We need a laser interferometer sensor head, with a matching reflector, for people who calibrate machine tools, measuring machines and precision stages. They fix the head to an optical table and the reflector to the moving part, aim the beam by hand and read the travel. Plan on 200 a year, at about 2,500 euros each to build, reflector included.

It works with our existing remote unit. That sends 632.8 nm light, under 1 mW, down a polarisation-maintaining fibre with an FC/APC plug, supplies 5 V, and counts a sine and a cosine signal. Both leads are 3 m long. Travel is up to 1.5 m at up to 500 mm/s. The reflector goes on an M3 stud 4 mm long and has to work when it sits up to 25 degrees askew. Some users will measure off a plane mirror instead, up to 1 arcminute out of square, over the first half metre. The aim needs at least 0.8 degree each way, up and down and side to side, and a hand should be able to place the spot within 0.05 mm at a metre. A 10 N tug on a lead, in any direction, mustn't lose the aim. The table has M6 holes on a 25 mm grid. Keep the head within 150 x 110 mm on the table, leads aside, with the beam no more than 50 mm up, and under 1 kg. Rooms run from 15 to 30 °C. The zero shouldn't drift more than 0.1 µm per degree against the point where the head is held, and the head should stand splashes (IP54).

We have our own milling, turning and grinding and a clean bench for optics. Outside we can get castings, mouldings, sheet metal, plating, springs, glass and circuit boards.

# The design

**One narrow beam, out and back**

The plane mirror decides the optics. A mirror sends the light back along its own path, so the head must send and receive on one line: a polarising cube, with a quarter-wave plate in each arm that the beam crosses twice. A mirror 1 arcminute out of square returns the beam 0.58 mrad off. The fringe contrast left is exp(-(kθw)²/8), with k = 2π/λ and w the beam's radius. A 3 mm beam leaves practically nothing; a 0.8 mm beam leaves about 50% close by. I take a bought collimator of 4.5 mm focal length, which gives 0.8 mm from a fibre mode of 4.5 µm. The price is spread over distance: I estimate 85% of the signal at 1 m and 48% at 2 m with the reflector, still to be tested.

For the reflector, a corner prism would take the beam on its apex, where three edges cut through it. An 8 mm ball of index 2 focuses the beam on its own mirrored back and returns it parallel even when the ball sits askew. I use the same ball in the reference arm, which then needs no adjuster: 0.1 mm of position error shifts that beam by 0.2 mm and costs about 12% of the contrast. That saves a fine mount and its setting time, which the cost aim wants.

Aluminium grows 0.18 µm per degree over 8 mm, already too much drift. So the reference ball's centre sits 8 mm from the middle of the main cube, and so, along the beam, does the pivot on which the head turns. Both arms grow alike.

One cycle is 316.4 nm of travel, so 500 mm/s means 1.6 MHz. Bare photodiodes on 3 m of cable (about 300 pF) into 4.7 kΩ would stop near 0.11 MHz. The amplifiers therefore sit in the head, on a board over the optics, with four photodiodes hanging from it into the beams.

**Aiming within 50 mm of height**

A yaw stage with a pitch stage on top is the obvious layout. With a 10 mm base, two 7 mm plates, 3.5 mm under each and the beam 21 mm up in the housing, the beam lies at 52 mm: too high. One plate that swivels on a single point does both jobs, and the beam lies at 41.5 mm.

The pivot is a self-aligning ball bearing, 15 x 35 x 11, sunk 8.5 mm into the base. A ball in a cone would be cheaper, but an overload could lift it out; the bearing keeps the head captive and is a catalogue part.

I put the pivot near the front, 16.5 mm behind the housing's face, and both screws at a tongue behind the head. The levers are 106.5 mm for pitch and 96 mm for yaw. A hand sets a knob to about 5 degrees, so an M4 x 0.25 thread places the spot to 0.033 and 0.036 mm at a metre. With the pivot under the middle, yaw would give 0.055 mm and miss. A 0.5 mm pitch would need a 139 mm yaw lever and a base about 174 mm long.

The pitch screw stands on a hardened pad in the base. The yaw screw runs in a block that bridges the tongue, and a sprung plunger opposite pushes back with 17 to 24 N. Both forces close within the block, so its two M3 screws carry little of them. Each fine thread runs in a bonded bronze bush 13 mm long, because a press fit would close so fine a thread. A nylon-tipped screw through the bush's side brakes it.

**What keeps the head seated**

A ball beside the bearing, 21.5 mm out on the pitch axis, stops roll. One spring inside the triangle of bearing, ball and pitch screw loads all three. Its rate is 79,300 x 1.5⁴ / (8 x 9.5³ x 3) = 19.5 N/mm; pressed 4 mm it gives 78 N, and 69.5 N with the tongue's end 1.9 mm down. That leaves 24 N on the bearing, 29 N on the ball and 16 N on the screw.

A lead leaves 34.5 mm above the pivot's centre. A sideways pull F shifts at most 34.5/21.5 = 1.6 F from bearing to ball, so the bearing stays loaded to at least 15 N, or about 13 N if the pull also slants upward. An upward pull frees the pitch screw at 20 N. The tongue is 11 x 7 mm; 30 N (20 from the spring, 10 from a tug) at 21 mm from its root gives 7 N/mm².

**A shut box that comes off whole**

The housing is 98 x 49 x 33.5 mm. Three M4 screws run down closed columns outside the lid's gasket, so the head leaves its base without being opened. The gasket is sponge, squeezed 32% while the lid rests on metal; solid rubber would bow a 2 mm lid held by four M2 screws. The window's insert and a side plug, whose port serves for purging with dry air, squeeze their O-rings 23%. Each lead is crimped in a flanged sleeve that a gland nut clamps metal to metal. A pull goes into the housing; the fibre is potted in its sleeve and lies free from there to the collimator.

**Making 200 a year**

A casting die would add a good hundred euros to each of the first year's housings, and every port would still need machining. So housing, base, plate, block and carrier are milled from 6061 and anodised. This sets inside radii such as the cavity's 5.5 mm. Steel is out: base and housing alone would pass 1.1 kg. Screws, bushes, inserts, sleeves and reflector are turned, the lid is laser-cut, and the pads are hardened and ground. Bearing, collimator with its fibre, glass, cable and fasteners are bought.

Table holes on a 50 mm square would lie under the plate's edge, and a 100 mm square needs a base over 110 mm wide. I use 75 mm, with a waist between the ears.

**Order of assembly**

Bearing and two pads go into the base. The plate, with its bush, balls and the third pad, is clamped to the bearing from below; then come the hold-down spring and its stud, the block, the plunger and the fine screws. On the bench the prisms are cemented into one block and bonded against three pegs on the carrier. The carrier goes into the housing, then the signal lead, then the fibre lead, which is turned for most light and clamped. Board, side plug and lid follow, and three screws fix the head to its plate. The reflector is bonded separately.

**Check against the brief**

- Aim range: met, 1.02 degrees in pitch and 1.13 in yaw, each way, against 0.8.
- Spot within 0.05 mm at a metre: met, 0.036 mm at worst, if a hand holds 5 degrees of knob.
- 10 N tug: the seats stay loaded to about 13 N in the worst direction; the elastic shift is to be tested.
- Footprint: met, 131.5 x 95 mm with the yaw knob out, within 150 x 110. Beam height: met, 41.5 mm of the 50 allowed.
- Mass: met, about 750 g without the leads, under the 1 kg.
- Table: met, four 6.5 mm holes for M6, three grid steps apart. M3 stud: met, 5 mm of thread for its 4 mm.
- Remote unit: the FC/APC plug and both 3 m leads are specified as asked. Two cores bring the 5 V, but the board's circuit and the signal lead's plug aren't in the model yet. Both must be drawn before release, to the sine and cosine levels that the unit takes.
- Reflector 25 degrees askew: met, the beam clears the cap by over 1 mm.
- 1.5 m of travel and 500 mm/s: to be tested.
- Plane mirror: to be tested. I estimate 19% of the signal at half a metre and 1.5 arcminutes, so 1 arcminute should do better.
- Drift and IP54: to be tested.
- Cost: not costed; parts and shop hours must be added up against the 2,500 euros before release. The fixed reference ball, the ready-focused collimator and the lack of dies serve it; the bearing costs more than a ball in a cone would.

Weak spots that stay open: a sideways push on the lid unseats the head at about 11 N, less than a lead can take; a stronger hold-down spring would raise that. The inserts hold by about four thread pitches, so their tightening torque has to be set. A blocked beam loses the count and needs a new zero. The lid is for us alone to open, so a damaged lead comes back to us. Whether users can work with these last two is still to be asked of the buyer.

design.py (build123d, millimetres) builds the pieces and their assembly, and ends with product, the parts list, where each made piece names the folder of its shop programs. Its other words: bodies: what moves as one, the first standing still; joins: how the copies of a body hold; joints: a tree, each at 0 in the pose drawn; holds_by: the pair that keeps a setting, or hand, or load; stops: copies that meet at the end of a range; followers: pushed along until they touch; springs: their two ends; order: each copy with the way it comes from, and how far; show: about six seconds of the product at work; comes_out: pulls right out; beside: lies by the product; in_place: wound, tied or threaded where it sits; yearly: how many are made in a year; spec: the ratings, loads, sizes and flows of such a product; turn: leaves its place by turning; harnesses: wires and cables with their ends, holds and runs, cut to length; tolerances: datums, sizes and fits that matter, by piece. Part 1 of 2:

FILE: design.py
"""Single-beam laser interferometer sensor head on a pitch and yaw base, with its ball reflector."""
from math import radians, sqrt, tan

from build123d import *


# The beam leaves toward -x; x = 0, y = 0 is the middle of the housing.
COARSE = {2: 0.4, 3: 0.5, 4: 0.7, 5: 0.8}  # ISO metric pitches
CLEAR = {2: 2.4, 3: 3.4, 4: 4.5, 5: 5.5}  # clearance holes
POINT = tan(radians(31))  # depth of a 118 degree drill point for each mm of radius
EDGE = 1  # chamfer round the top of base and block
BREAK, SMALL_BREAK = 0.3, 0.15  # broken edges and lead-ins
GLUE = 0.05  # play of a bonded round seat
HEX_AF = 11  # bar of the gland nuts, spring plug and spring stud

# Base
BASE_T, BASE_R = 10, 10
BASE_FRONT, EAR_REAR, BASE_REAR = -51.5, 49.5, 80
EAR_Y, WAIST_Y, TAIL_Y, WAIST_L = 43.5, 23.5, 22.5, 22
TABLE_X, TABLE_PITCH, TABLE_HOLE = -1, 75, 6.5  # clearance for table holes M6 on a 25 grid

# Pivot: self-aligning bearing 1202, whose outer ring stands a little proud of the base
PIVOT_X, BEARING_BORE, BEARING_D, BEARING_W, RING_CORNER, RACE_R = -32.5, 15, 35, 11, 0.6, 13
SEAT_D, SLEEVE_D = BEARING_D - 0.02, BEARING_BORE - 0.02  # N6 press seat; the sleeve slips in
LIP_T, LIP_D = 1.5, 30  # shoulder under the outer ring
SLEEVE_FLANGE_D, SLEEVE_FLANGE_T, SLEEVE_L = 19, 1, 12.7
SLEEVE_CBORE, SLEEVE_SEAT = 9, 6.5
SPACER_T, SPACER_BORE, REGISTER_DEPTH = 1, 15.1, 1

# Tilt plate
PLATE_Z, PLATE_T, PLATE_EDGE = LIP_T + BEARING_W + SPACER_T, 7, 0.5
TONGUE_W, PITCH_X, YAW_X = 11, 74, 63.5
TONGUE_ROOT_R = 3.5
YAW_Z = PLATE_Z + PLATE_T / 2
REST_AT, REST_BALL = (PIVOT_X, 21.5), 5  # ball on the pitch axis that stops roll
ROLL_STOP_AT, ROLL_STOP_GAP = (PIVOT_X, -16), 0.35  # a second ball meets the bearing's outer ring under overload
PAD_D, PAD_T, PAD_HOLE, PAD_STEM_L, PAD_HOLE_DEPTH = 7, 1.2, 3, 3, 3.5
REST_Z = BASE_T + PAD_T + REST_BALL / 2
ROLL_STOP_Z = LIP_T + BEARING_W + ROLL_STOP_GAP + REST_BALL / 2
BALL_SEATS = [(at, z + REST_BALL / 2 - PLATE_Z) for at, z in ((REST_AT, REST_Z), (ROLL_STOP_AT, ROLL_STOP_Z))]

# Hold-down spring on its stud; it stands between pivot, rest ball and pitch screw and presses all three down
HOLD_AT = (-8, 9)
HOLD_D, HOLD_WIRE, HOLD_COILS, HOLD_FREE, HOLD_FITTED = 11, 1.5, 3, 14.5, 10.5  # 70 to 87 N over the travel
HOLD_FLOOR, HOLD_HOLE, HOLD_POCKET, HOLD_ROOM_D, HOLD_ROOM_DEPTH = 1.5, 7.5, 12, 15, 7.5
STUD_D, STUD_THREAD, STUD_THREAD_L, STUD_RELIEF, STUD_PILOT_D, STUD_PILOT_L, STUD_HEAD_T = 5.5, 4, 8, 1.5, 7.8, 1.5, 1.5
HOLD_Z = PLATE_Z + HOLD_FLOOR
STUD_L = HOLD_Z + HOLD_FITTED - BASE_T

# Adjuster block, a bridge over the tongue
BLOCK_FRONT, BLOCK_REAR, BLOCK_W, BLOCK_H = 53.5, 67.5, 42, 22
BLOCK_FRONT_R, BLOCK_REAR_R, BLOCK_STEP = 5.5, 3, 11
WINDOW_NEAR, WINDOW_FAR, WINDOW_H = -9, 7.9, 12.7
BLOCK_SCREWS, BLOCK_SCREW_SEAT, M3_CBORE = [(56.5, -12.5), (56.5, 12.5)], 4.5, 6
M3_DEPTH, SET_SCREW_L = 6, 3

# Yaw return spring, between a plunger and a hollow plug
SPRING_D, SPRING_WIRE, SPRING_COILS, SPRING_FREE, SPRING_FITTED = 4.5, 0.7, 24, 34, 22.5  # 17 to 24 N over the travel
PLUNGER_BORE, PLUNGER_D, PLUNGER_L, PLUNGER_CUP, PLUNGER_NOSE, PLUNGER_DOME = 6.5, 6.4, 8.3, 4.8, 1.2, 0.6
PLUNGER_X, PLUG_THREAD, PLUG_PITCH, PLUG_L, PLUG_RELIEF, PLUG_HEAD_T = 62, 8, 0.75, 4.5, 1.15, 9.5
PLUG_TAP_DEPTH, PLUG_DRILL_DEPTH = 6.8, 8
PLUG_FLOOR = PLUNGER_NOSE + SPRING_FITTED - (BLOCK_W - TONGUE_W) / 2
PLUNGER_STROKE = (BLOCK_W - TONGUE_W) / 2 - PLUG_L - PLUNGER_L

# Fine screws M4 x 0.25; lengths count outward from the face that the bush's collar sits on
FINE_D, FINE_PITCH, TRAVEL = 4, 0.25, 1.9
BUSH_D, COLLAR_D, COLLAR_T, BUSH_OUT = 6, 8, 1.5, 6
DRAG_HOLE, DRAG_TIP_D, DRAG_TIP_L = 2, 1.5, 1.5  # a nylon tip passes through the bush and brakes the screw
DRAG_Y = -(BLOCK_W - PLATE_T) / 2
KNOB_D, KNOB_L, KNOB_NOSE_D, KNOB_NOSE_L, KNOB_HOLE = 9.5, 25, 7, 2, 2
KNURL_L, KNURL_TEETH, KNURL_DEPTH = 10, 60, 0.2  # straight knurl DIN 82 RAA 0.5
KNOB_SKIRT_D, KNOB_SKIRT_L, KNOB_BORE, KNOB_BORE_DEPTH = 6.2, 5, 3.5, 14
KNOB_SET_Z, KNOB_AT = 8.5, COLLAR_T + TRAVEL
SHANK_D, SHANK_L, FLAT_R, FLAT_L = 3.45, 8, 1.45, 4
SHOULDER = KNOB_AT + KNOB_SKIRT_L
TIP_BALL, TIP_OUT = 2.5, 1
PITCH_REACH = PLATE_Z + PLATE_T - BASE_T - PAD_T
YAW_REACH = (BLOCK_W - TONGUE_W) / 2 - PAD_T
PITCH_KNOB_TURN, YAW_KNOB_TURN = -100, 122  # where the set screws point

# Housing and lid
HEAD_L, HEAD_W, HEAD_H, HEAD_R = 98, 49, 33.5, 8.5
HEAD_Z = PLATE_Z + PLATE_T
BEAM_H = 21  # over the housing's underside
RIM, LID_T, LID_GAP = 0.9, 2, 0.25
RECESS_BREAK = 0.2  # broken edges round the lid and the inserts
LID_SCREW_GRID, M2_CSINK, M2_HEAD = (87, 39), 4.6, 4.48  # ISO 10642
M2_DEPTH, M2_SCREW_L = 6, 6
COLUMNS, COLUMN_D = [(-42.7, -12.5), (-42.7, 12.5), (42.7, 0)], 8
COLUMN_SEAT = 10
CAVITY_L, CAVITY_W, CAVITY_R, FLOOR_T = 68, 36, 5.5, 9.5
GASKET_OFFSET, GASKET_W, GASKET_T, GROOVE_W, GROOVE_DEPTH = 2.3, 2, 2, 2.6, 1.35  # sponge, which hardly bows the lid

# Inserts, screwed in by six pin-spanner holes
FRONT_D, SIDE_D, SIDE_X, SIDE_H, SIDE_TURN, INSERT_GAP = 19, 21, 8.5, 17.5, 9, 0.1
DOT_CIRCLE, DOT_D, DOT_COUNT, APERTURE, APERTURE_CHAMFER = 13, 2.5, 6, 6, 0.5
FLANGE_T, DOT_DEPTH, INSERT_THREAD, INSERT_PITCH, INSERT_L = 2.5, 1.6, 12, 0.75, 7
ORING_BORE, ORING_CORD, ORING_SEAT_D, ORING_SEAT_DEPTH = 12, 1.5, 15.8, 1.15
PANE_D, PANE_T, PANE_SEAT_D, PANE_DEPTH = 8, 1, 8.2, 2

# Leads and their glands M10 x 1
LEAD_Y, LEAD_D = 11, 5
SIGNAL_SAG, HOSE_SAG = [(73, -12, 38), (110, -15, 24)], [(73, 11.5, 39), (110, 13, 25)]
SIGNAL_REST, HOSE_REST, LEAD_L = (190, -22, 2.6), (190, 16, 2.6), 155  # the 3 m leads are laid only as far as the table
FIBRE_D, HOSE_BORE, POTTING_L = 0.9, 3, 8  # the buffered fibre lies loose in its hose and is potted where it leaves it
GLAND_THREAD, GLAND_PITCH, GLAND_TAP_DEPTH, GLAND_DEPTH, LEAD_HOLE = 10, 1, 9.5, 11, 6.1
LEAD_HOLE_DEPTH = (HEAD_L - CAVITY_L) / 2 + 1  # on through the cavity's corner, so that no fin meets the lead
NUT_HEAD_T, NUT_L, NUT_RELIEF, NUT_BORE = 2, 6.8, 1.5, 6.5
NUT_GAP = 0.3  # under its head, so that the nut clamps the crimp sleeve's flange on the port's floor
CRIMP_D, CRIMP_FLANGE_D, CRIMP_BORE = 6, 8.8, LEAD_D + 0.2  # as it slides on, before crimping
CRIMP_FLANGE_T, CRIMP_OUT, CRIMP_IN = GLAND_DEPTH + NUT_GAP - NUT_L, GLAND_DEPTH + NUT_HEAD_T, (HEAD_L - CAVITY_L) / 2 - GLAND_DEPTH
SEAL_CORD, SEAL_SEAT_D, SEAL_SEAT_DEPTH, SEAL_GROOVE_W = 1, 7.5, 2.7, 1.5  # radial O-ring on the sleeve's spigot
SEAL_LEAD_ANGLE, SEAL_LEAD_L, SEAL_LEAD_R = 18, 1, 1  # ISO 3601-2 lead-in, rounded into the seat
SEAL_MOUTH_D = SEAL_SEAT_D + 2 * SEAL_LEAD_L * tan(radians(SEAL_LEAD_ANGLE))
CRIMP_STEP_D, CRIMP_STEP_L = 7.3, SEAL_SEAT_DEPTH - SEAL_GROOVE_W  # pushes the O-ring past the lead-in

# Optics carrier, heights over the housing's floor
CARRIER_FRONT, CARRIER_REAR, CARRIER_W, CARRIER_R, FOOT_T = -33, 19, 34, 5, 5.5
CUBE, WAVEPLATE_T, GLASS_BALL = 5, 1, 8
AXIS_H = BEAM_H - FLOOR_T
DECK_H = AXIS_H - CUBE / 2
BOSSES, BOSS_D, BOSS_H = [(-29, 13), (-7, -13.5), (14, -12.5), (14, 5)], 4.5, 16
CARRIER_SCREWS = [(-9, -2), (6, 12), (6, -12)]

# Collimator in a slit post, in line with its lead
COLLIMATOR_X, COLLIMATOR_D, COLLIMATOR_L = -12, 4, 18
FIBRE_SLACK = 0.1  # a bow of 1; the fibre keeps a radius over 30
POST_FRONT, POST_REAR, POST_W, POST_H, POST_R = -7, 1, 9.5, 15.5, 1
CLAMP_AT, CLAMP_SCREW_L, SLIT = ((POST_FRONT + POST_REAR) / 2, 15), 8, 1

# Cemented prism block: rhomboid, polariser, main cube with a wave plate on each face, splitter and two analysers
MAIN_X = -24.5
STEP = CUBE + WAVEPLATE_T
SPLITTER_AT, SINE_AT, COSINE_AT = (MAIN_X, -STEP), (MAIN_X, -STEP - CUBE), (MAIN_X + STEP, -STEP)
POLARISER_X, RHOMBOID_X = MAIN_X + STEP / 2 + WAVEPLATE_T, MAIN_X + STEP + WAVEPLATE_T
PEG_D, PEG_H = 2, 1  # three pegs on the deck locate the block
PEGS = [*[(RHOMBOID_X + (CUBE + PEG_D) / 2, y) for y in (3.5, 12.5)], (RHOMBOID_X, (CUBE + PEG_D) / 2 - STEP)]
DIODE_OFF, DIODE_PITCH, PIN_HOLE = 4.2, 2.54, 0.8
DIODES = [(x + dx, y + dy, turn) for (x, y), way in ((SINE_AT, -1), (COSINE_AT, 1))
          for dx, dy, turn in ((0, -DIODE_OFF, 0), (way * DIODE_OFF, 0, way * 90))]

# The reference arm ends in a ball like the reflector's, so both beams return parallel at any aim
REFERENCE_AT = (MAIN_X, MAIN_X - PIVOT_X)  # as far from the main cube as the pivot is: both arms grow alike when warm
REFERENCE_CONE = GLASS_BALL / 2 * sqrt(2) - CUBE / 2  # depth of its 90 degree seat

# Preamplifier board
BOARD_REAR, BOARD_T, BOARD_HOLE, BOARD_NOTCH = 25, 1.6, 2.2, 5
SOCKET_X, SOCKET_Y = 21.7, -4  # JST SH socket for the signal lead

# Service loop of the signal lead's cores, behind the board; a P-clip on the floor keeps it off the fibre
JACKET_IN, LOOP_DOWN_L, LOOP_UP_L = 4.5, 27, 27
LOOP_DOWN, LOOP_UP = [(25, -LEAD_Y, 41.5), (21, -LEAD_Y, 37), (25.5, -LEAD_Y, 32.5)], [(30, 4, 37), (31, SOCKET_Y, 46)]
CLIP_X, CLIP_Y, CLIP_BORE, CLIP_W, CLIP_T, CLIP_R, CLIP_REACH, CLIP_SCREW_L = 30, -3, 2.4, 6.4, 0.75, 2, 5.5, 6
CLIP_SCREW_AT, CLIP_H = (CLIP_X - CLIP_REACH, CLIP_Y), CLIP_T + CLIP_BORE / 2

# Reflector, lengths from its back
REFLECTOR_D, BODY_L, CAP_L, CAP_CHAMFER, MOUTH_D, THROAT_D = 15, 9.5, 6, 0.7, 12, 7.5
CAP_THREAD, CAP_PITCH, SPIGOT_L, CAP_THREAD_L, CAP_BORE_DEPTH = 13, 0.5, 3, 3, 4.2
MOUNT_THREAD, MOUNT_DEPTH, MOUNT_DRILL_DEPTH = 3, 5, 5.75  # blind M3 for the stud on the moving part
GLASS_BALL_Z = 11.3
MOUTH_SLOPE = tan(radians(30))
CUP_D = GLASS_BALL + 0.1  # the ball lies in the drill's cone
CUP_APEX = GLASS_BALL_Z - GLASS_BALL / 2 * sqrt(1 + POINT**2)
CUP_FLOOR = CUP_APEX + CUP_D / 2 * POINT
REFLECTOR_AT, REFLECTOR_TURN = (-101, 45), -65

DOWN = (Align.CENTER, Align.CENTER, Align.MAX)
UP = (Align.CENTER, Align.CENTER, Align.MIN)

# Faces of block and housing that carry ports, with z outward
PLUG_PORT = Plane((PLUNGER_X, BLOCK_W / 2, YAW_Z - BASE_T), z_dir=(0, 1, 0))
FRONT_PORT = Plane((-HEAD_L / 2, 0, BEAM_H), x_dir=(0, 0, 1), z_dir=(-1, 0, 0))
SIDE_PORT = Plane((SIDE_X, -HEAD_W / 2, SIDE_H), x_dir=(1, 0, 0), z_dir=(0, -1, 0))
LEAD_PORTS = [Plane((HEAD_L / 2, y, BEAM_H), x_dir=(0, 0, -1), z_dir=(1, 0, 0)) for y in (LEAD_Y, -LEAD_Y)]


def bore(d, depth):
    """A flat-bottomed hole down from the current places."""
    Cylinder(d / 2, depth, align=DOWN, mode=Mode.SUBTRACT)


def tapped(d, depth):
    """A blind coarse thread, with the tap drill three pitches deeper."""
    bore(d, depth)
    bore(d - COARSE[d], depth + 3 * COARSE[d])


def half_section(*corners):
    """Radius and height of each corner of a turned piece."""
    with BuildSketch(Plane.XZ) as section:
        Polygon(*corners, align=None)
    return section.sketch


def thread_root(d, pitch):
    """Diameter of a male thread's relief and of its chamfered tip."""
    return d - 1.4 * pitch


def threaded_end(d, pitch, shoulder, tip, relief):
    """Corners from a shoulder through the relief and along a male thread to its tip."""
    way, root = (1 if tip > shoulder else -1), thread_root(d, pitch) / 2
    start = shoulder + way * relief
    return (root, shoulder), (root, start), (d / 2, start), (d / 2, tip - way * (d / 2 - root)), (root, tip)


def hex_head(thickness):
    with BuildSketch() as head:
        RegularPolygon(HEX_AF / 2, 6, major_radius=False)
    extrude(head.sketch, thickness)


def base_outline():
    slant = EAR_Y - WAIST_Y  # the waist's flanks lie at 45 degrees
    front, rear = TABLE_X - WAIST_L / 2, TABLE_X + WAIST_L / 2
    side = [(BASE_FRONT, EAR_Y), (front - slant, EAR_Y), (front, WAIST_Y), (rear, WAIST_Y), (rear + slant, EAR_Y),
            (EAR_REAR, EAR_Y), (EAR_REAR, TAIL_Y), (BASE_REAR, TAIL_Y)]
    with BuildSketch() as outline:
        Polygon(*[(x, -y) for x, y in side], *reversed(side), align=None)
        fillet(outline.vertices(), BASE_R)
    return outline.sketch


def head_outline(inset=0):
    with BuildSketch() as outline:
        RectangleRounded(HEAD_L - 2 * inset, HEAD_W - 2 * inset, HEAD_R - inset)
    return outline.sketch


def cavity_outline(grow=0):
    with BuildSketch() as outline:
        RectangleRounded(CAVITY_L + 2 * grow, CAVITY_W + 2 * grow, CAVITY_R + grow)
    return outline.sketch


def gasket_band(width):
    with BuildSketch() as band:
        add(cavity_outline(GASKET_OFFSET + width / 2))
        add(cavity_outline(GASKET_OFFSET - width / 2), mode=Mode.SUBTRACT)
    return band.sketch


def plate_outline():
    with BuildSketch() as outline:
        add(head_outline(-PLATE_EDGE))
        SlotCenterPoint((PITCH_X / 2, 0), (PITCH_X, 0), TONGUE_W)
        root = [v for v in outline.vertices() if abs(v.X - HEAD_L / 2) < 1 and abs(v.Y) < TONGUE_W]
        fillet(root, TONGUE_ROOT_R)
    return outline.sketch


def block_outline(rear_radius=0):
    with BuildSketch() as outline:
        with Locations((BLOCK_FRONT, 0)):
            Rectangle(BLOCK_REAR - BLOCK_FRONT, BLOCK_W, align=(Align.MIN, Align.CENTER))
        fillet(outline.vertices().group_by(Axis.X)[0], BLOCK_FRONT_R)
        if rear_radius:
            fillet(outline.vertices().group_by(Axis.X)[-1], rear_radius)
    return outline.sketch


def slab_outline(front, rear, width, radius):
    with BuildSketch() as outline:
        with Locations(((front + rear) / 2, 0)):
            RectangleRounded(rear - front, width, radius)
    return outline.sketch


def post_outline():
    return Pos(0, (CARRIER_W - POST_W) / 2) * slab_outline(POST_FRONT, POST_REAR, POST_W, POST_R)


def make_base():
    with BuildPart() as base:
        extrude(base_outline(), BASE_T)
        chamfer(base.edges().group_by(Axis.Z)[-1], EDGE)
        chamfer(base.edges().group_by(Axis.Z)[0], BREAK)
        with Locations((0, 0, BASE_T)):
            with Locations((TABLE_X, 0)), GridLocations(TABLE_PITCH, TABLE_PITCH, 2, 2):
                CounterSinkHole(TABLE_HOLE / 2, TABLE_HOLE / 2 + SMALL_BREAK, counter_sink_angle=90)
            with Locations((PIVOT_X, 0)):
                bore(SEAT_D, BASE_T - LIP_T)
                bore(LIP_D, BASE_T)
                Cone(SEAT_D / 2, SEAT_D / 2 + BREAK, BREAK, align=DOWN, mode=Mode.SUBTRACT)
            with Locations(REST_AT, (PITCH_X, 0)):
                bore(PAD_HOLE, PAD_HOLE_DEPTH)
            with Locations(HOLD_AT):
                bore(STUD_THREAD, BASE_T)
        with Locations(*BLOCK_SCREWS), Locations(Rot(180, 0, 0)):
            bore(CLEAR[3], BASE_T)
            bore(M3_CBORE, BLOCK_SCREW_SEAT)
    return base.part


def make_tilt_plate():
    with BuildPart() as plate:
        extrude(plate_outline(), PLATE_T)
        chamfer(plate.edges().group_by(Axis.Z)[-1], PLATE_EDGE)
        chamfer(plate.edges().group_by(Axis.Z)[0], BREAK)
        with Locations(*COLUMNS):
            Hole(4 / 2)  # M4
        with Locations((PITCH_X, 0)):
            Hole(BUSH_D / 2)
        with Locations((PIVOT_X, 0)):
            Hole(5 / 2)  # M5
            Hole(BEARING_BORE / 2, REGISTER_DEPTH)
        for at, depth in BALL_SEATS:
            with Locations(at):
                Hole((REST_BALL + GLUE) / 2, depth)
        with Locations((*HOLD_AT, PLATE_T)):
            CounterBoreHole(HOLD_HOLE / 2, HOLD_POCKET / 2, PLATE_T - HOLD_FLOOR)
        with Locations(Plane.XZ.offset(TONGUE_W / 2)):
            with Locations((YAW_X, PLATE_T / 2)):
                bore(PAD_HOLE, PAD_HOLE_DEPTH)
            with Locations((PITCH_X, PLATE_T / 2)):
                bore(3, TONGUE_W / 2)  # M3, for the drag screw
    return plate.part


def make_adjuster_block():
    axis_h = YAW_Z - BASE_T
    with BuildPart() as block:
        extrude(block_outline(BLOCK_REAR_R), BLOCK_H)
        chamfer(block.edges().group_by(Axis.Z)[-1], EDGE)
        extrude(block_outline(), BLOCK_STEP)  # square corners seat the bush's collar
        with BuildSketch(Plane.YZ), Locations((WINDOW_NEAR, 0)):
            Rectangle(WINDOW_FAR - WINDOW_NEAR, WINDOW_H, align=Align.MIN)
        extrude(amount=BLOCK_REAR, mode=Mode.SUBTRACT)
        with Locations(Plane.XZ.offset(BLOCK_W / 2)), Locations((YAW_X, axis_h)):
            bore(BUSH_D, BLOCK_W / 2)
        with Locations(PLUG_PORT):
            bore(PLUNGER_BORE, BLOCK_W / 2)
            bore(PLUG_THREAD, PLUG_TAP_DEPTH)
            bore(PLUG_THREAD - PLUG_PITCH, PLUG_DRILL_DEPTH)
        with Locations((YAW_X, DRAG_Y, BLOCK_H)):
            CounterSinkHole(3 / 2, 3 / 2 + BREAK, BLOCK_H - axis_h, 90)  # M3, for the drag screw
        with Locations(*BLOCK_SCREWS), Locations(Rot(180, 0, 0)):
            tapped(3, M3_DEPTH)
    return block.part


def seal_seat():
    """The room for a gland's O-ring, down from the floor of its port."""
    r = SEAL_SEAT_D / 2
    with BuildPart() as seat:
        revolve(half_section((0, 0), (SEAL_MOUTH_D / 2, 0), (r, -SEAL_LEAD_L), (r, -SEAL_SEAT_DEPTH), (0, -SEAL_SEAT_DEPTH)), Axis.Z)
        fillet(seat.edges().filter_by(GeomType.CIRCLE).sort_by(Axis.Z)[1], SEAL_LEAD_R)
    return seat.part


def make_housing():
    seat = seal_seat()
    with BuildPart() as housing:
        extrude(head_outline(), HEAD_H)
        chamfer(housing.edges().filter_by(Plane.XY), BREAK)
        for outline, floor in ((head_outline(RIM), HEAD_H - LID_T), (cavity_outline(), FLOOR_T),
                               (gasket_band(GROOVE_W), HEAD_H - LID_T - GROOVE_DEPTH)):
            extrude(Pos(Z=floor) * outline, HEAD_H, dir=(0, 0, 1), mode=Mode.SUBTRACT)
        chamfer(housing.faces().sort_by(Axis.Z)[-1].inner_wires()[0].edges(), RECESS_BREAK)
        with Locations((0, 0, HEAD_H)), Locations(*COLUMNS):
            CounterBoreHole(CLEAR[4] / 2, COLUMN_D / 2, HEAD_H - COLUMN_SEAT)
        with Locations((0, 0, HEAD_H - LID_T)), GridLocations(*LID_SCREW_GRID, 2, 2):
            tapped(2, M2_DEPTH)
        with Locations((0, 0, FLOOR_T)), Locations(*CARRIER_SCREWS, CLIP_SCREW_AT):
            tapped(3, M3_DEPTH)
        with Locations(HOLD_AT):
            Hole(HOLD_ROOM_D / 2, HOLD_ROOM_DEPTH)
        with Locations(FRONT_PORT):
            bore(INSERT_THREAD - INSERT_PITCH, (HEAD_L - CAVITY_L) / 2)
        for port, seat_d in ((FRONT_PORT, FRONT_D), (SIDE_PORT, SIDE_D)):
            with Locations(port):
                bore(seat_d, FLANGE_T)
                Cone(seat_d / 2, seat_d / 2 + RECESS_BREAK, RECESS_BREAK, align=DOWN, mode=Mode.SUBTRACT)
                bore(ORING_SEAT_D, FLANGE_T + ORING_SEAT_DEPTH)
                bore(INSERT_THREAD, INSERT_L + 2)
        with Locations(*LEAD_PORTS):
            bore(GLAND_THREAD, GLAND_TAP_DEPTH)
            bore(GLAND_THREAD - GLAND_PITCH, GLAND_DEPTH)
            bore(LEAD_HOLE, LEAD_HOLE_DEPTH)
            with Locations((0, 0, -GLAND_DEPTH)):
                add(seat, mode=Mode.SUBTRACT)
    return housing.part


def make_lid():
    with BuildPart() as lid:
        extrude(head_outline(RIM + LID_GAP), LID_T)
        with Locations(*COLUMNS):
            Hole(COLUMN_D / 2)
        with Locations((0, 0, LID_T)), GridLocations(*LID_SCREW_GRID, 2, 2):
            CounterSinkHole(CLEAR[2] / 2, M2_CSINK / 2, counter_sink_angle=90)
    return lid.part


def make_gasket():
    with BuildPart() as gasket:
        extrude(gasket_band(GASKET_W), GASKET_T)
    return gasket.part


def insert_section(seat_d):
    """Flange, relief and thread of an insert, whose face is z = 0."""
    r = seat_d / 2 - INSERT_GAP
    return half_section((0, 0), (r - SMALL_BREAK, 0), (r, -SMALL_BREAK), (r, -FLANGE_T),
                        *threaded_end(INSERT_THREAD, INSERT_PITCH, -FLANGE_T, -INSERT_L, ORING_SEAT_DEPTH), (0, -INSERT_L))


def make_side_insert():
    """Closes the port through which the shut head is purged with dry air."""
    with BuildPart() as insert:
        revolve(insert_section(SIDE_D), Axis.Z)
        with PolarLocations(DOT_CIRCLE / 2, DOT_COUNT):
            bore(DOT_D, DOT_DEPTH)
    return insert.part


def make_front_insert():
    with BuildPart() as insert:
        revolve(insert_section(FRONT_D), Axis.Z)
        with PolarLocations(DOT_CIRCLE / 2, DOT_COUNT):
            bore(DOT_D, DOT_DEPTH)
        CounterSinkHole(APERTURE / 2, APERTURE / 2 + APERTURE_CHAMFER, counter_sink_angle=90)
        with Locations((0, 0, -PANE_DEPTH)):
            bore(PANE_SEAT_D, INSERT_L)
    return insert.part


def make_gland_nut():
    with BuildPart() as nut:
        hex_head(NUT_HEAD_T)
        revolve(half_section((0, 0), *threaded_end(GLAND_THREAD, GLAND_PITCH, 0, -NUT_L, NUT_RELIEF), (0, -NUT_L)), Axis.Z)
        Hole(NUT_BORE / 2)
    return nut.part


def make_crimp_sleeve():
    """Its outer barrel is crimped on the hose, or on the signal lead's jacket and folded-back screen, with sealant at the mouth only."""
    with BuildPart() as sleeve:
        Cylinder(CRIMP_D / 2, CRIMP_IN, align=DOWN)
        chamfer(sleeve.edges().sort_by(Axis.Z)[0], SMALL_BREAK)
        Cylinder(CRIMP_STEP_D / 2, CRIMP_STEP_L, align=DOWN)
        Cylinder(CRIMP_FLANGE_D / 2, CRIMP_FLANGE_T, align=UP)
        Cylinder(CRIMP_D / 2, CRIMP_OUT, align=UP)
        with Locations((0, 0, CRIMP_OUT)):
            CounterSinkHole(CRIMP_BORE / 2, CRIMP_BORE / 2 + SMALL_BREAK, counter_sink_angle=90)
    return sleeve.part


def make_fibre_potting():
    """Poured into the crimp sleeve's inner end: it shuts the hose and keeps the fibre's pull off the collimator."""
    with BuildPart() as potting:
        Cylinder(CRIMP_BORE / 2, POTTING_L, align=DOWN)
        Hole(FIBRE_D / 2)
    return potting.part


def make_spring_plug():
    with BuildPart() as plug:
        hex_head(PLUG_HEAD_T)
        revolve(half_section((0, 0), *threaded_end(PLUG_THREAD, PLUG_PITCH, 0, -PLUG_L, PLUG_RELIEF), (0, -PLUG_L)), Axis.Z)
        with Locations((0, 0, PLUG_FLOOR)):
            bore(PLUNGER_CUP, PLUG_FLOOR + PLUG_L)
    return plug.part


def make_spring_stud():
    """Its shoulder seats on the base and sets the spring's length."""
    tip = -STUD_L - STUD_THREAD_L
    with BuildPart() as stud:
        hex_head(STUD_HEAD_T)
        Cylinder(STUD_PILOT_D / 2, STUD_PILOT_L, align=DOWN)
        revolve(half_section((0, 0), (STUD_D / 2, 0), (STUD_D / 2, -STUD_L),
                             *threaded_end(STUD_THREAD, COARSE[STUD_THREAD], -STUD_L, tip, STUD_RELIEF), (0, tip)), Axis.Z)
    return stud.part


def make_pivot_sleeve():
    with BuildPart() as sleeve:
        Cylinder(SLEEVE_D / 2, SLEEVE_L, align=UP)
        chamfer(sleeve.edges().sort_by(Axis.Z)[-1], BREAK)
        Cylinder(SLEEVE_FLANGE_D / 2, SLEEVE_FLANGE_T, align=DOWN)
        Hole(CLEAR[5] / 2)
        Hole(SLEEVE_CBORE / 2, SLEEVE_SEAT)
    return sleeve.part


def make_pivot_spacer():
    with BuildPart() as spacer:
        Cylinder(SLEEVE_FLANGE_D / 2, SPACER_T, align=UP)
        Hole(SPACER_BORE / 2)
    return spacer.part


def make_pad():
    with BuildPart() as pad:
        Cylinder(PAD_D / 2, PAD_T, align=UP)
        Cylinder((PAD_HOLE - GLUE) / 2, PAD_STEM_L, align=DOWN)
        chamfer(pad.edges().sort_by(Axis.Z)[0], BREAK)
    return pad.part


def make_plunger():
    """A cup whose domed nose is z = 0."""
    r = PLUNGER_D / 2
    with BuildPart() as plunger:
        with BuildSketch(Plane.XZ):
            with BuildLine():
                TangentArc((0, 0), (r, PLUNGER_DOME), tangent=(1, 0))
                Polyline((r, PLUNGER_DOME), (r, PLUNGER_L - BREAK), (r - BREAK, PLUNGER_L), (0, PLUNGER_L), (0, 0))
            make_face()
        revolve(axis=Axis.Z)
        with Locations((0, 0, PLUNGER_L)):
            bore(PLUNGER_CUP, PLUNGER_L - PLUNGER_NOSE)
    return plunger.part


def coil_spring(d, wire, length):
    with BuildPart() as spring:
        Cylinder(d / 2, length, align=UP)
        Hole(d / 2 - wire)
    return spring.part


def make_spring():
    return coil_spring(SPRING_D, SPRING_WIRE, SPRING_FITTED)


def make_hold_down_spring():
    return coil_spring(HOLD_D, HOLD_WIRE, HOLD_FITTED)


def make_bush():
    with BuildPart() as bush:
        Cylinder((BUSH_D - GLUE) / 2, PLATE_T, align=DOWN)
        Cylinder(COLLAR_D / 2, COLLAR_T, align=UP)
        Cylinder(BUSH_D / 2, BUSH_OUT, align=UP)
        ends = bush.edges().sort_by(Axis.Z)
        chamfer([ends[0], ends[-1]], BREAK)
        Hole(FINE_D / 2)
        with Locations(Plane.YZ.offset(BUSH_D / 2)), Locations((0, -PLATE_T / 2)):
            bore(DRAG_HOLE, BUSH_D / 2)
    return bush.part


def fine_screw(reach):
    """reach: from the bush's seat to the tip of the ball."""
    with BuildPart() as screw:
        with Locations((0, 0, SHOULDER)):
            Cylinder(FINE_D / 2, SHOULDER + reach - TIP_OUT, align=DOWN)
            Cylinder(SHANK_D / 2, SHANK_L, align=UP)
        ends = screw.edges().sort_by(Axis.Z)
        chamfer([ends[0], ends[-1]], BREAK)
        with Locations((0, 0, TIP_BALL - reach)):
            bore(TIP_BALL + GLUE, TIP_BALL)
        with Locations((FLAT_R, 0, KNOB_AT + KNOB_SET_Z)):  # flat for the knob's set screw
            Box(1, FINE_D, FLAT_L, align=(Align.MIN, Align.CENTER, Align.CENTER), mode=Mode.SUBTRACT)
    return screw.part


def make_pitch_screw():
    return fine_screw(PITCH_REACH)


def make_yaw_screw():
    return fine_screw(YAW_REACH)


def make_knob():
    r = KNOB_D / 2
    with BuildPart() as knob:
        revolve(half_section((0, 0), (KNOB_NOSE_D / 2, 0), (r, KNOB_NOSE_L), (r, KNOB_L - BREAK),
                             (r - BREAK, KNOB_L), (0, KNOB_L)), Axis.Z)
        with BuildSketch(Plane.XY.offset(KNOB_L)), PolarLocations(r, KNURL_TEETH):
            RegularPolygon(KNURL_DEPTH, 4)
        extrude(amount=-KNURL_L, mode=Mode.SUBTRACT)
        Hole(KNOB_SKIRT_D / 2, KNOB_SKIRT_L)
        Hole(KNOB_BORE / 2, KNOB_BORE_DEPTH)
        with Locations((0, 0, KNOB_L)):
            CounterSinkHole(KNOB_HOLE / 2, KNOB_HOLE / 2 + BREAK, counter_sink_angle=90)
        with Locations(Plane.YZ.offset(r)), Locations((0, KNOB_SET_Z)):
            bore(3, r)  # M3
    return knob.part


def make_carrier():
    with BuildPart() as carrier:
        extrude(slab_outline(CARRIER_FRONT, CARRIER_REAR, CARRIER_W, CARRIER_R), DECK_H)
        with Locations((POST_REAR, 0, FOOT_T)):
            Box(CAVITY_L, CAVITY_W, DECK_H, align=(Align.MIN, Align.CENTER, Align.MIN), mode=Mode.SUBTRACT)
        extrude(post_outline(), POST_H)
        with Locations(*PEGS):
            Cylinder(PEG_D / 2, DECK_H + PEG_H, align=UP)
        with Locations((*REFERENCE_AT, DECK_H)):
            Cone(0, REFERENCE_CONE, REFERENCE_CONE, align=DOWN, mode=Mode.SUBTRACT)
        with Locations(*BOSSES):
            Cylinder(BOSS_D / 2, BOSS_H, align=UP)
            with Locations((0, 0, BOSS_H)):
                tapped(2, M2_DEPTH)
        with Locations((0, 0, DECK_H)), Locations(*CARRIER_SCREWS):
            bore(M3_CBORE, DECK_H - FOOT_T)
            bore(CLEAR[3], DECK_H)
        with Locations(Plane.YZ.offset(POST_REAR)), Locations((LEAD_Y, AXIS_H)):
            bore(COLLIMATOR_D, POST_REAR - POST_FRONT)
        with Locations((POST_FRONT, LEAD_Y, AXIS_H)):
            Box(POST_REAR - POST_FRONT, POST_W, SLIT, align=(Align.MIN, Align.MIN, Align.CENTER), mode=Mode.SUBTRACT)
        with Locations((*CLAMP_AT, POST_H)):
            bore(CLEAR[2], POST_H - AXIS_H)
        with Locations((*CLAMP_AT, AXIS_H)):
            tapped(2, M2_DEPTH)
    return carrier.part


def board_outline():
    with BuildSketch() as outline:
        add(slab_outline(CARRIER_FRONT, BOARD_REAR, CARRIER_W, CARRIER_R))
        SlotCenterPoint((CLAMP_AT[0], CARRIER_W / 2), CLAMP_AT, BOARD_NOTCH, mode=Mode.SUBTRACT)
    return outline.sketch


def make_board():
    with BuildPart() as board:
        extrude(board_outline(), BOARD_T)
        with Locations(*BOSSES):
            Hole(BOARD_HOLE / 2)
        with Locations(*[Location((x, y), turn) for x, y, turn in DIODES]), GridLocations(DIODE_PITCH, 0, 2, 1):
            Hole(PIN_HOLE / 2)
    return board.part


def make_reflector_body():
    r, end = REFLECTOR_D / 2, BODY_L + SPIGOT_L
    spigot = threaded_end(CAP_THREAD, CAP_PITCH, BODY_L, end, 2 * CAP_PITCH)
    with BuildPart() as body:
        revolve(half_section((0, 0), (r - BREAK, 0), (r, BREAK), (r, BODY_L), *spigot,
                             (CUP_D / 2, end), (CUP_D / 2, CUP_FLOOR), (0, CUP_APEX)), Axis.Z)
        Hole((MOUNT_THREAD - COARSE[MOUNT_THREAD]) / 2, MOUNT_DRILL_DEPTH)
        Hole(MOUNT_THREAD / 2, MOUNT_DEPTH)
    return body.part


def make_reflector_cap():
    r = REFLECTOR_D / 2
    with BuildPart() as cap:
        revolve(half_section((THROAT_D / 2, 0), (r - SMALL_BREAK, 0), (r, SMALL_BREAK), (r, CAP_L - CAP_CHAMFER),
                             (r - CAP_CHAMFER, CAP_L), (MOUTH_D / 2, CAP_L),
                             (THROAT_D / 2, CAP_L - (MOUTH_D - THROAT_D) / 2 * MOUTH_SLOPE)), Axis.Z)
        Hole((CAP_THREAD - CAP_PITCH) / 2, CAP_BORE_DEPTH)
        Hole(CAP_THREAD / 2, CAP_THREAD_L)
    return cap.part


# Bought parts

def hex_socket(top, across_flats, depth):
    with BuildSketch(Plane.XY.offset(top)) as socket:
        RegularPolygon(across_flats / 2, 6, major_radius=False)
    extrude(socket.sketch, -depth, mode=Mode.SUBTRACT)


def make_cap_screw(d, length):
    head, key = {2: (3.8, 1.5), 3: (5.5, 2.5), 4: (7, 3), 5: (8.5, 4)}[d]
    with BuildPart() as screw:
        Cylinder(head / 2, d, align=UP)
        Cylinder(d / 2, length, align=DOWN)
        hex_socket(d, key, 0.55 * d)
    return screw.part


def make_lid_screw():
    with BuildPart() as screw:
        revolve(half_section((0, 0), (M2_HEAD / 2, 0), (1, 1 - M2_HEAD / 2), (1, -M2_SCREW_L), (0, -M2_SCREW_L)), Axis.Z)
        hex_socket(0, 1.3, 0.9)
    return screw.part


def make_set_screw(nylon_tip=False):
    with BuildPart() as screw:
        Cylinder(3 / 2, SET_SCREW_L, align=DOWN)  # M3
        chamfer(screw.edges().sort_by(Axis.Z)[0], BREAK)
        if nylon_tip:
            Cylinder(DRAG_TIP_D / 2, SET_SCREW_L + DRAG_TIP_L, align=DOWN)
        hex_socket(0, 1.5, 1.2)
    return screw.part


def make_bearing_ring(outer):
    # The rings meet on the spherical raceway; balls and cage count to the inner ring
    with BuildPart() as ring:
        Cylinder(BEARING_D / 2, BEARING_W)
        Sphere(RACE_R if outer else RACE_R - 0.02, mode=Mode.SUBTRACT if outer else Mode.INTERSECT)
        Hole(BEARING_BORE / 2)
        if outer:
            fillet(ring.edges().filter_by(GeomType.CIRCLE).group_by(SortBy.RADIUS)[-1], RING_CORNER)
    return ring.part


def make_ball(d):
    with BuildPart() as ball:
        Sphere(d / 2)
    return ball.part


def make_disc(d, length):
    # Window and collimator without their wedge and lens
    with BuildPart() as disc:
        Cylinder(d / 2, length, align=UP)
    return disc.part


def make_rhomboid():
    """Carries the beam from the lead's line over to the middle of the head."""
    half = CUBE / 2
    with BuildPart() as prism:
        with BuildSketch():
            Polygon((-half, -half), (half, half), (half, LEAD_Y + half), (-half, LEAD_Y - half), align=None)
        extrude(amount=CUBE)
    return prism.part


def make_optic(thickness):
    """A cube or square plate that stands on z = 0; light passes along x."""
    with BuildPart() as optic:
        Box(thickness, CUBE, CUBE, align=UP)
    return optic.part


def make_o_ring(inside, cord):
    with BuildPart() as ring:
        Torus((inside + cord) / 2, cord / 2)
    return ring.part


def make_photodiode():
    """A side-looker that hangs by its leads; the chip is at the origin and looks along y."""
    with BuildPart() as diode:
        Box(4.5, 2, 4.5)
        with GridLocations(DIODE_PITCH, 0, 2, 1):
            Cylinder(0.3, 7, align=UP)
    return diode.part


def make_cable_clip():
    # A P-clip whose two legs lie shut as one
    with BuildPart() as clip:
        with BuildSketch(Plane.XZ):
            with Locations((-CLIP_W / 2, 0)):
                Rectangle(CLIP_W / 2 + CLIP_REACH, 2 * CLIP_T, align=Align.MIN)
            with Locations((CLIP_REACH, CLIP_H)):
                Circle(CLIP_H)
                Circle(CLIP_BORE / 2, mode=Mode.SUBTRACT)
        extrude(amount=CLIP_W / 2, both=True)
        fillet(clip.edges().filter_by(Axis.Z).group_by(Axis.X)[0], CLIP_R)
        Hole(CLEAR[3] / 2)
    return clip.part

FLOOR_Z, BEAM_Z, TOP_Z = HEAD_Z + FLOOR_T, HEAD_Z + BEAM_H, HEAD_Z + HEAD_H
BOARD_Z, PIVOT_Z = FLOOR_Z + BOSS_H, LIP_T + BEARING_W / 2
NOSE_AT = Vector(PLUNGER_X, TONGUE_W / 2, YAW_Z)  # where the plunger touches the tongue

if __name__ == "__main__":
    flip = Rot(180, 0, 0)
    head, deck = Pos(0, 0, HEAD_Z), Pos(0, 0, FLOOR_Z + DECK_H)
    front, side = head * FRONT_PORT.location, head * SIDE_PORT.location
    glands = [head * port.location for port in LEAD_PORTS]
    pitch_seat, yaw_seat = Pos(PITCH_X, 0, HEAD_Z), Location((YAW_X, -BLOCK_W / 2, YAW_Z), (90, 0, 0))
    pitch, yaw = pitch_seat * Rot(0, 0, PITCH_KNOB_TURN), yaw_seat * Rot(0, 0, YAW_KNOB_TURN)
    bushes = [pitch_seat * Rot(0, 0, -90), yaw_seat * Rot(0, 0, 90)]
    on_thread = Location((FINE_D / 2 + DRAG_TIP_L + SET_SCREW_L, 0, -PLATE_T / 2), (0, 90, 0))
    on_flat = Location((FLAT_R + SET_SCREW_L, 0, KNOB_AT + KNOB_SET_Z), (0, 90, 0))
    nose = Location(NOSE_AT, (-90, 0, 0))
    reflector = Pos(*REFLECTOR_AT, REFLECTOR_D / 2) * Rot(0, 0, REFLECTOR_TURN) * Rot(0, 90, 0)
    pad, bush, knob = make_pad(), make_bush(), make_knob()
    cube, thin_optic = make_optic(CUBE), make_optic(WAVEPLATE_T)
    m3_screw, set_screw = make_cap_screw(3, 10), make_set_screw()
    assembly = Compound(children=[
        Location() * make_base(),  # Base-1
        Pos(PIVOT_X, 0, PIVOT_Z) * make_bearing_ring(True),  # Bearing outer ring-1
        Pos(PIVOT_X, 0, PIVOT_Z) * make_bearing_ring(False),  # Bearing inner ring-1
        Pos(PIVOT_X, 0, LIP_T) * make_pivot_sleeve(),  # Pivot sleeve-1
        Pos(PIVOT_X, 0, LIP_T + BEARING_W) * make_pivot_spacer(),  # Pivot spacer-1
        Pos(PIVOT_X, 0, LIP_T + SLEEVE_SEAT) * flip * make_cap_screw(5, 12),  # Pivot screw-1
        Pos(0, 0, PLATE_Z) * make_tilt_plate(),  # Tilt plate-1
        Pos(PITCH_X, 0, BASE_T) * pad,  # Contact pad-1
        Location((YAW_X, -TONGUE_W / 2, YAW_Z), (90, 0, 0)) * pad,  # Contact pad-2
        Pos(*REST_AT, BASE_T) * pad,  # Contact pad-3
        Pos(*REST_AT, REST_Z) * make_ball(REST_BALL),  # Rest ball-1
        Pos(*ROLL_STOP_AT, ROLL_STOP_Z) * make_ball(REST_BALL),  # Roll stop ball-1
        Pos(*HOLD_AT, HOLD_Z) * make_hold_down_spring(),  # Hold-down spring-1
        Pos(*HOLD_AT, BASE_T + STUD_L) * make_spring_stud(),  # Spring stud, thread lock-1
        Pos(0, 0, BASE_T) * make_adjuster_block(),  # Adjuster block-1
        *[Pos(x, y, BLOCK_SCREW_SEAT) * flip * m3_screw for x, y in BLOCK_SCREWS],  # Block screw
        nose * make_plunger(),  # Plunger-1
        nose * Pos(0, 0, PLUNGER_NOSE) * make_spring(),  # Return spring-1
        Location((PLUNGER_X, BLOCK_W / 2, YAW_Z), (-90, 0, 0)) * make_spring_plug(),  # Spring plug, thread lock-1
        *[seat * bush for seat in bushes],  # Bush
        *[seat * on_thread * make_set_screw(nylon_tip=True) for seat in bushes],  # Drag screw, thread lock
        pitch * make_pitch_screw(),  # Pitch screw-1
        yaw * make_yaw_screw(),  # Yaw screw-1
        pitch * Pos(0, 0, TIP_BALL / 2 - PITCH_REACH) * make_ball(TIP_BALL),  # Ball tip-1
        yaw * Pos(0, 0, TIP_BALL / 2 - YAW_REACH) * make_ball(TIP_BALL),  # Ball tip-2
        *[seat * Pos(0, 0, KNOB_AT) * knob for seat in (pitch, yaw)],  # Knob
        *[seat * on_flat * set_screw for seat in (pitch, yaw)],  # Knob set screw
        head * make_housing(),  # Housing-1
        *[head * Pos(x, y, COLUMN_SEAT) * make_cap_screw(4, 16) for x, y in COLUMNS],  # Head screw
        front * make_front_insert(),  # Front insert-1
        front * Pos(0, 0, -PANE_DEPTH - PANE_T) * make_disc(PANE_D, PANE_T),  # Window-1
        side * Rot(0, 0, SIDE_TURN) * make_side_insert(),  # Side insert-1
        *[port * Pos(0, 0, -FLANGE_T - ORING_SEAT_DEPTH / 2) * make_o_ring(ORING_BORE, ORING_CORD) for port in (front, side)],  # Insert O-ring
        *[gland * Pos(0, 0, -GLAND_DEPTH - CRIMP_STEP_L - SEAL_GROOVE_W / 2) * make_o_ring(CRIMP_D, SEAL_CORD) for gland in glands],  # Gland seal
        *[gland * Pos(0, 0, -GLAND_DEPTH) * make_crimp_sleeve() for gland in glands],  # Crimp sleeve
        *[gland * Pos(0, 0, NUT_GAP) * make_gland_nut() for gland in glands],  # Gland nut
        glands[0] * Pos(0, 0, -GLAND_DEPTH - CRIMP_IN) * flip * make_fibre_potting(),  # Fibre potting-1
        Pos(*CLIP_SCREW_AT, FLOOR_Z) * make_cable_clip(),  # Cable clip-1
        Pos(*CLIP_SCREW_AT, FLOOR_Z + 2 * CLIP_T) * make_cap_screw(3, CLIP_SCREW_L),  # Clip screw, thread lock-1
        Pos(0, 0, FLOOR_Z) * make_carrier(),  # Optics carrier-1
        *[Pos(x, y, FLOOR_Z + FOOT_T) * m3_screw for x, y in CARRIER_SCREWS],  # Carrier screw
        Location((COLLIMATOR_X, LEAD_Y, BEAM_Z), (0, 90, 0)) * make_disc(COLLIMATOR_D, COLLIMATOR_L),  # Collimator-1
        Pos(*CLAMP_AT, FLOOR_Z + POST_H) * make_cap_screw(2, CLAMP_SCREW_L),  # Clamp screw, thread lock-1
        deck * Pos(RHOMBOID_X, 0) * make_rhomboid(),  # Rhomboid prism-1
        deck * Pos(POLARISER_X, 0) * thin_optic,  # Polariser-1
        *[deck * Pos(x, y) * cube for x, y in ((MAIN_X, 0), SINE_AT, COSINE_AT)],  # Polarising cube
        deck * Pos(*SPLITTER_AT) * cube,  # Splitter cube-1
        *[deck * Location((MAIN_X, 0), turn) * Pos(STEP / 2, 0) * thin_optic for turn in (180, 90, 270)],  # Quarter-wave plate
        deck * Pos(MAIN_X + STEP / 2, -STEP) * thin_optic,  # Half-wave plate-1
        deck * Pos(MAIN_X + STEP / 2, 0) * thin_optic,  # Half-wave plate-2
        Pos(*REFERENCE_AT, BEAM_Z) * make_ball(GLASS_BALL),  # Reference ball-1
        Pos(0, 0, BOARD_Z) * make_board(),  # Preamplifier board-1
        *[Location((x, y, BEAM_Z), turn) * make_photodiode() for x, y, turn in DIODES],
        *[Pos(x, y, BOARD_Z + BOARD_T) * make_cap_screw(2, M2_SCREW_L) for x, y in BOSSES],  # Board screw
        Pos(0, 0, TOP_Z - LID_T - GROOVE_DEPTH) * make_gasket(),  # Lid gasket-1
        Pos(0, 0, TOP_Z - LID_T) * make_lid(),  # Lid-1
        *[Pos(0, 0, TOP_Z - (M2_CSINK - M2_HEAD) / 2) * place * make_lid_screw() for place in GridLocations(*LID_SCREW_GRID, 2, 2)],  # Lid screw
        reflector * make_reflector_body(),  # Reflector body-1
        reflector * Pos(0, 0, GLASS_BALL_Z) * make_ball(GLASS_BALL),  # Reflector ball-1
        reflector * Pos(0, 0, BODY_L) * make_reflector_cap(),  # Reflector cap-1
    ])

ALUMINIUM, STAINLESS, BRONZE, BRASS = "aluminium 6061-T6", "stainless steel 303", "phosphor bronze", "brass C360"
STRONG_STAINLESS = "stainless steel 17-4PH"  # bar bought aged, H1150
RED, SILVER = "#a82a2c anodised aluminium", "#dcdde0 anodised aluminium"
BEARING = "self-aligning ball bearing 1202, 15 x 35 x 11"
BALL_LENS = f"ball lens {GLASS_BALL} mm, index 2.0, front coated 633 nm, rear half mirrored"
X, Y, Z, NEG_X, NEG_Y, NEG_Z = [1, 0, 0], [0, 1, 0], [0, 0, 1], [-1, 0, 0], [0, -1, 0], [0, 0, -1]
TURNS = 360 * TRAVEL / FINE_PITCH
REFLECTOR_AXIS = Vector(1, 0, 0).rotate(Axis.Z, REFLECTOR_TURN)


def made(folder, material, finish, *threads):
    return {"folder": folder, "material": material, "finish": finish, "threads": list(threads)}


def thread(male, d, pitch, z0, z1, plane=Plane.XY):
    return {"male": male, "d": d, "pitch": pitch, "from": plane.from_local_coords((0, 0, z0)), "to": plane.from_local_coords((0, 0, z1))}


def glass(name, grams):
    return {"bought": name, "material": "glass", "finish": "clear", "grams": grams}


def copies(name, count):
    return [f"{name}-{i + 1}" for i in range(count)]


def put(way, travel, *names):
    return {"put": list(names), "from": way, "travel": travel}


# Each optic of the prism block, and the one that it is cemented to
CEMENTED = {**dict.fromkeys([*copies("Quarter-wave plate", 3), "Half-wave plate-2"], "Polarising cube-1"),
            "Polariser-1": "Half-wave plate-2", "Rhomboid prism-1": "Polariser-1", "Splitter cube-1": "Quarter-wave plate-3",
            "Polarising cube-2": "Splitter cube-1", "Half-wave plate-1": "Splitter cube-1", "Polarising cube-3": "Half-wave plate-1"}

# Wiring: places along the leads, from the collimator outward
PIGTAIL_X, WALL_X = COLLIMATOR_X + COLLIMATOR_L, CAVITY_L / 2
JACKET_X, POTTING_X, CRIMP_X = WALL_X - JACKET_IN, WALL_X + POTTING_L / 4, WALL_X + CRIMP_IN + CRIMP_FLANGE_T

# Pin of J1, net, colour (DIN 47100) and amps; each line is a twisted pair
CORES = [("1", "COS", "green", 0.005), ("2", "LEVEL", "yellow", 0.001),
         ("3", "ZERO", "grey", 0.001), ("4", "SIN", "pink", 0.005),
         ("5", "GND", "white", 0.05), ("6", "+5V", "brown", 0.05)]

SIGNAL_LEAD = {
    "name": "Signal lead", "after": "@lead 2",
    "ends": {"counter": {"by": "open", "at": SIGNAL_REST, "out": NEG_X},  # on to the remote unit's plug, pin for pin
             "jacket": {"on": "Crimp sleeve-2", "by": "strip", "at": [JACKET_X, -LEAD_Y, BEAM_Z], "along": NEG_X},
             # the crimped contacts pass the port and then click into their shell
             "J1": {"board": "Preamplifier board-1", "ref": "J1", "fitted_in_place": True, "after": "Board screw-1"}},
    "holds": {"crimp": {"by": "Crimp sleeve-2", "at": [CRIMP_X, -LEAD_Y, BEAM_Z], "along": NEG_X},  # bonds the screen all round to the case
              "clip": {"by": "Cable clip-1", "at": [CLIP_X, CLIP_Y, FLOOR_Z + CLIP_H], "along": Y, "after": "Clip screw, thread lock-1"}},
    "runs": [["jacket", CRIMP_X - JACKET_X, "crimp", LEAD_L, *SIGNAL_SAG, "counter"],
             ["jacket", LOOP_DOWN_L, *LOOP_DOWN, "clip", LOOP_UP_L, *LOOP_UP, "J1"]],
    "cables": [{"kind": "3x2x0.08 screened cable, twisted pairs, anthracite, 3 m in all", "d": LEAD_D, "from": "counter", "to": "jacket",
                "cores": [[net, pin, pin, colour, amps] for pin, net, colour, amps in CORES]}],
    "wires": [[net, f"jacket.{pin}", f"J1.{pin}", f"AWG28 {colour}", amps] for pin, net, colour, amps in CORES],
}

FIBRE_LEAD = {  # bought with its collimator, its coated steel hose and the laser's plug
    "name": "Armoured fibre lead", "after": "Collimator-1",
    "ends": {"collimator": {"on": "Collimator-1", "by": "lead", "at": [PIGTAIL_X, LEAD_Y, BEAM_Z], "out": X},
             "laser": {"by": "open", "at": HOSE_REST, "out": NEG_X}},
    "holds": {"potting": {"by": "Fibre potting-1", "at": [POTTING_X, LEAD_Y, BEAM_Z], "along": X},
              "crimp": {"by": "Crimp sleeve-1", "at": [CRIMP_X, LEAD_Y, BEAM_Z], "along": X}},
    "runs": [["collimator", POTTING_X - PIGTAIL_X + FIBRE_SLACK, "potting", CRIMP_X - POTTING_X, "crimp"],
             {"via": ["crimp", LEAD_L, *HOSE_SAG, "laser"], "cover": f"conduit {HOSE_BORE}"}],
    "cables": [{"kind": "polarisation-maintaining fibre 633 nm, blue, 3 m in all", "d": FIBRE_D, "from": "laser", "to": "collimator"}],
}

product = {
    "name": "Laser interferometer sensor head",
    "yearly": 200,
    "pieces": {
        "Base": made("base", ALUMINIUM, RED, thread(False, STUD_THREAD, COARSE[STUD_THREAD], 0, BASE_T, Plane(Pos(HOLD_AT)))),
        "Tilt plate": made("tilt_plate", ALUMINIUM, RED),
        "Adjuster block": made("adjuster_block", ALUMINIUM, RED, thread(False, PLUG_THREAD, PLUG_PITCH, 0, -PLUG_TAP_DEPTH, PLUG_PORT)),
        "Pivot sleeve": made("pivot_sleeve", STRONG_STAINLESS, "stainless steel"),
        "Pivot spacer": made("pivot_spacer", STAINLESS, "stainless steel"),
        "Contact pad": made("pad", "stainless steel 440C", "stainless steel"),
        "Plunger": made("plunger", BRONZE, "bronze"),
        "Return spring": made("spring", "spring steel", "steel"),
        "Spring plug, thread lock": made("spring_plug", BRASS, "nickel", thread(True, PLUG_THREAD, PLUG_PITCH, 0, -PLUG_L)),
        "Hold-down spring": made("hold_down_spring", "spring steel", "steel"),
        "Spring stud, thread lock": made("spring_stud", BRASS, "nickel",
                                         thread(True, STUD_THREAD, COARSE[STUD_THREAD], -STUD_L, -STUD_L - STUD_THREAD_L)),
        "Bush": made("bush", BRONZE, "nickel", thread(False, FINE_D, FINE_PITCH, BUSH_OUT, -PLATE_T)),
        "Pitch screw": made("pitch_screw", STRONG_STAINLESS, "stainless steel", thread(True, FINE_D, FINE_PITCH, SHOULDER, TIP_OUT - PITCH_REACH)),
        "Yaw screw": made("yaw_screw", STRONG_STAINLESS, "stainless steel", thread(True, FINE_D, FINE_PITCH, SHOULDER, TIP_OUT - YAW_REACH)),
        "Knob": made("knob", ALUMINIUM, SILVER),
        "Housing": made("housing", ALUMINIUM, SILVER,
                        *[thread(False, INSERT_THREAD, INSERT_PITCH, -FLANGE_T, -INSERT_L, port) for port in (FRONT_PORT, SIDE_PORT)],
                        *[thread(False, GLAND_THREAD, GLAND_PITCH, 0, -GLAND_TAP_DEPTH, port) for port in LEAD_PORTS]),
        "Lid": made("lid", "aluminium 5052-H32", SILVER),
        "Lid gasket": made("gasket", "foam", "black rubber"),  # closed-cell EPDM sponge
        "Front insert": made("front_insert", ALUMINIUM, SILVER, thread(True, INSERT_THREAD, INSERT_PITCH, -FLANGE_T, -INSERT_L)),
        "Side insert": made("side_insert", ALUMINIUM, SILVER, thread(True, INSERT_THREAD, INSERT_PITCH, -FLANGE_T, -INSERT_L)),
        "Gland nut": made("gland_nut", BRASS, "nickel", thread(True, GLAND_THREAD, GLAND_PITCH, 0, -NUT_L)),
        "Optics carrier": made("carrier", ALUMINIUM, "#202020 anodised aluminium"),
        "Crimp sleeve": made("crimp_sleeve", "brass C260", "nickel"),
        "Fibre potting": made("fibre_potting", "cast polyurethane", "black rubber"),  # a soft, low-outgassing grade
        "Preamplifier board": made("board", "FR4", "green"),
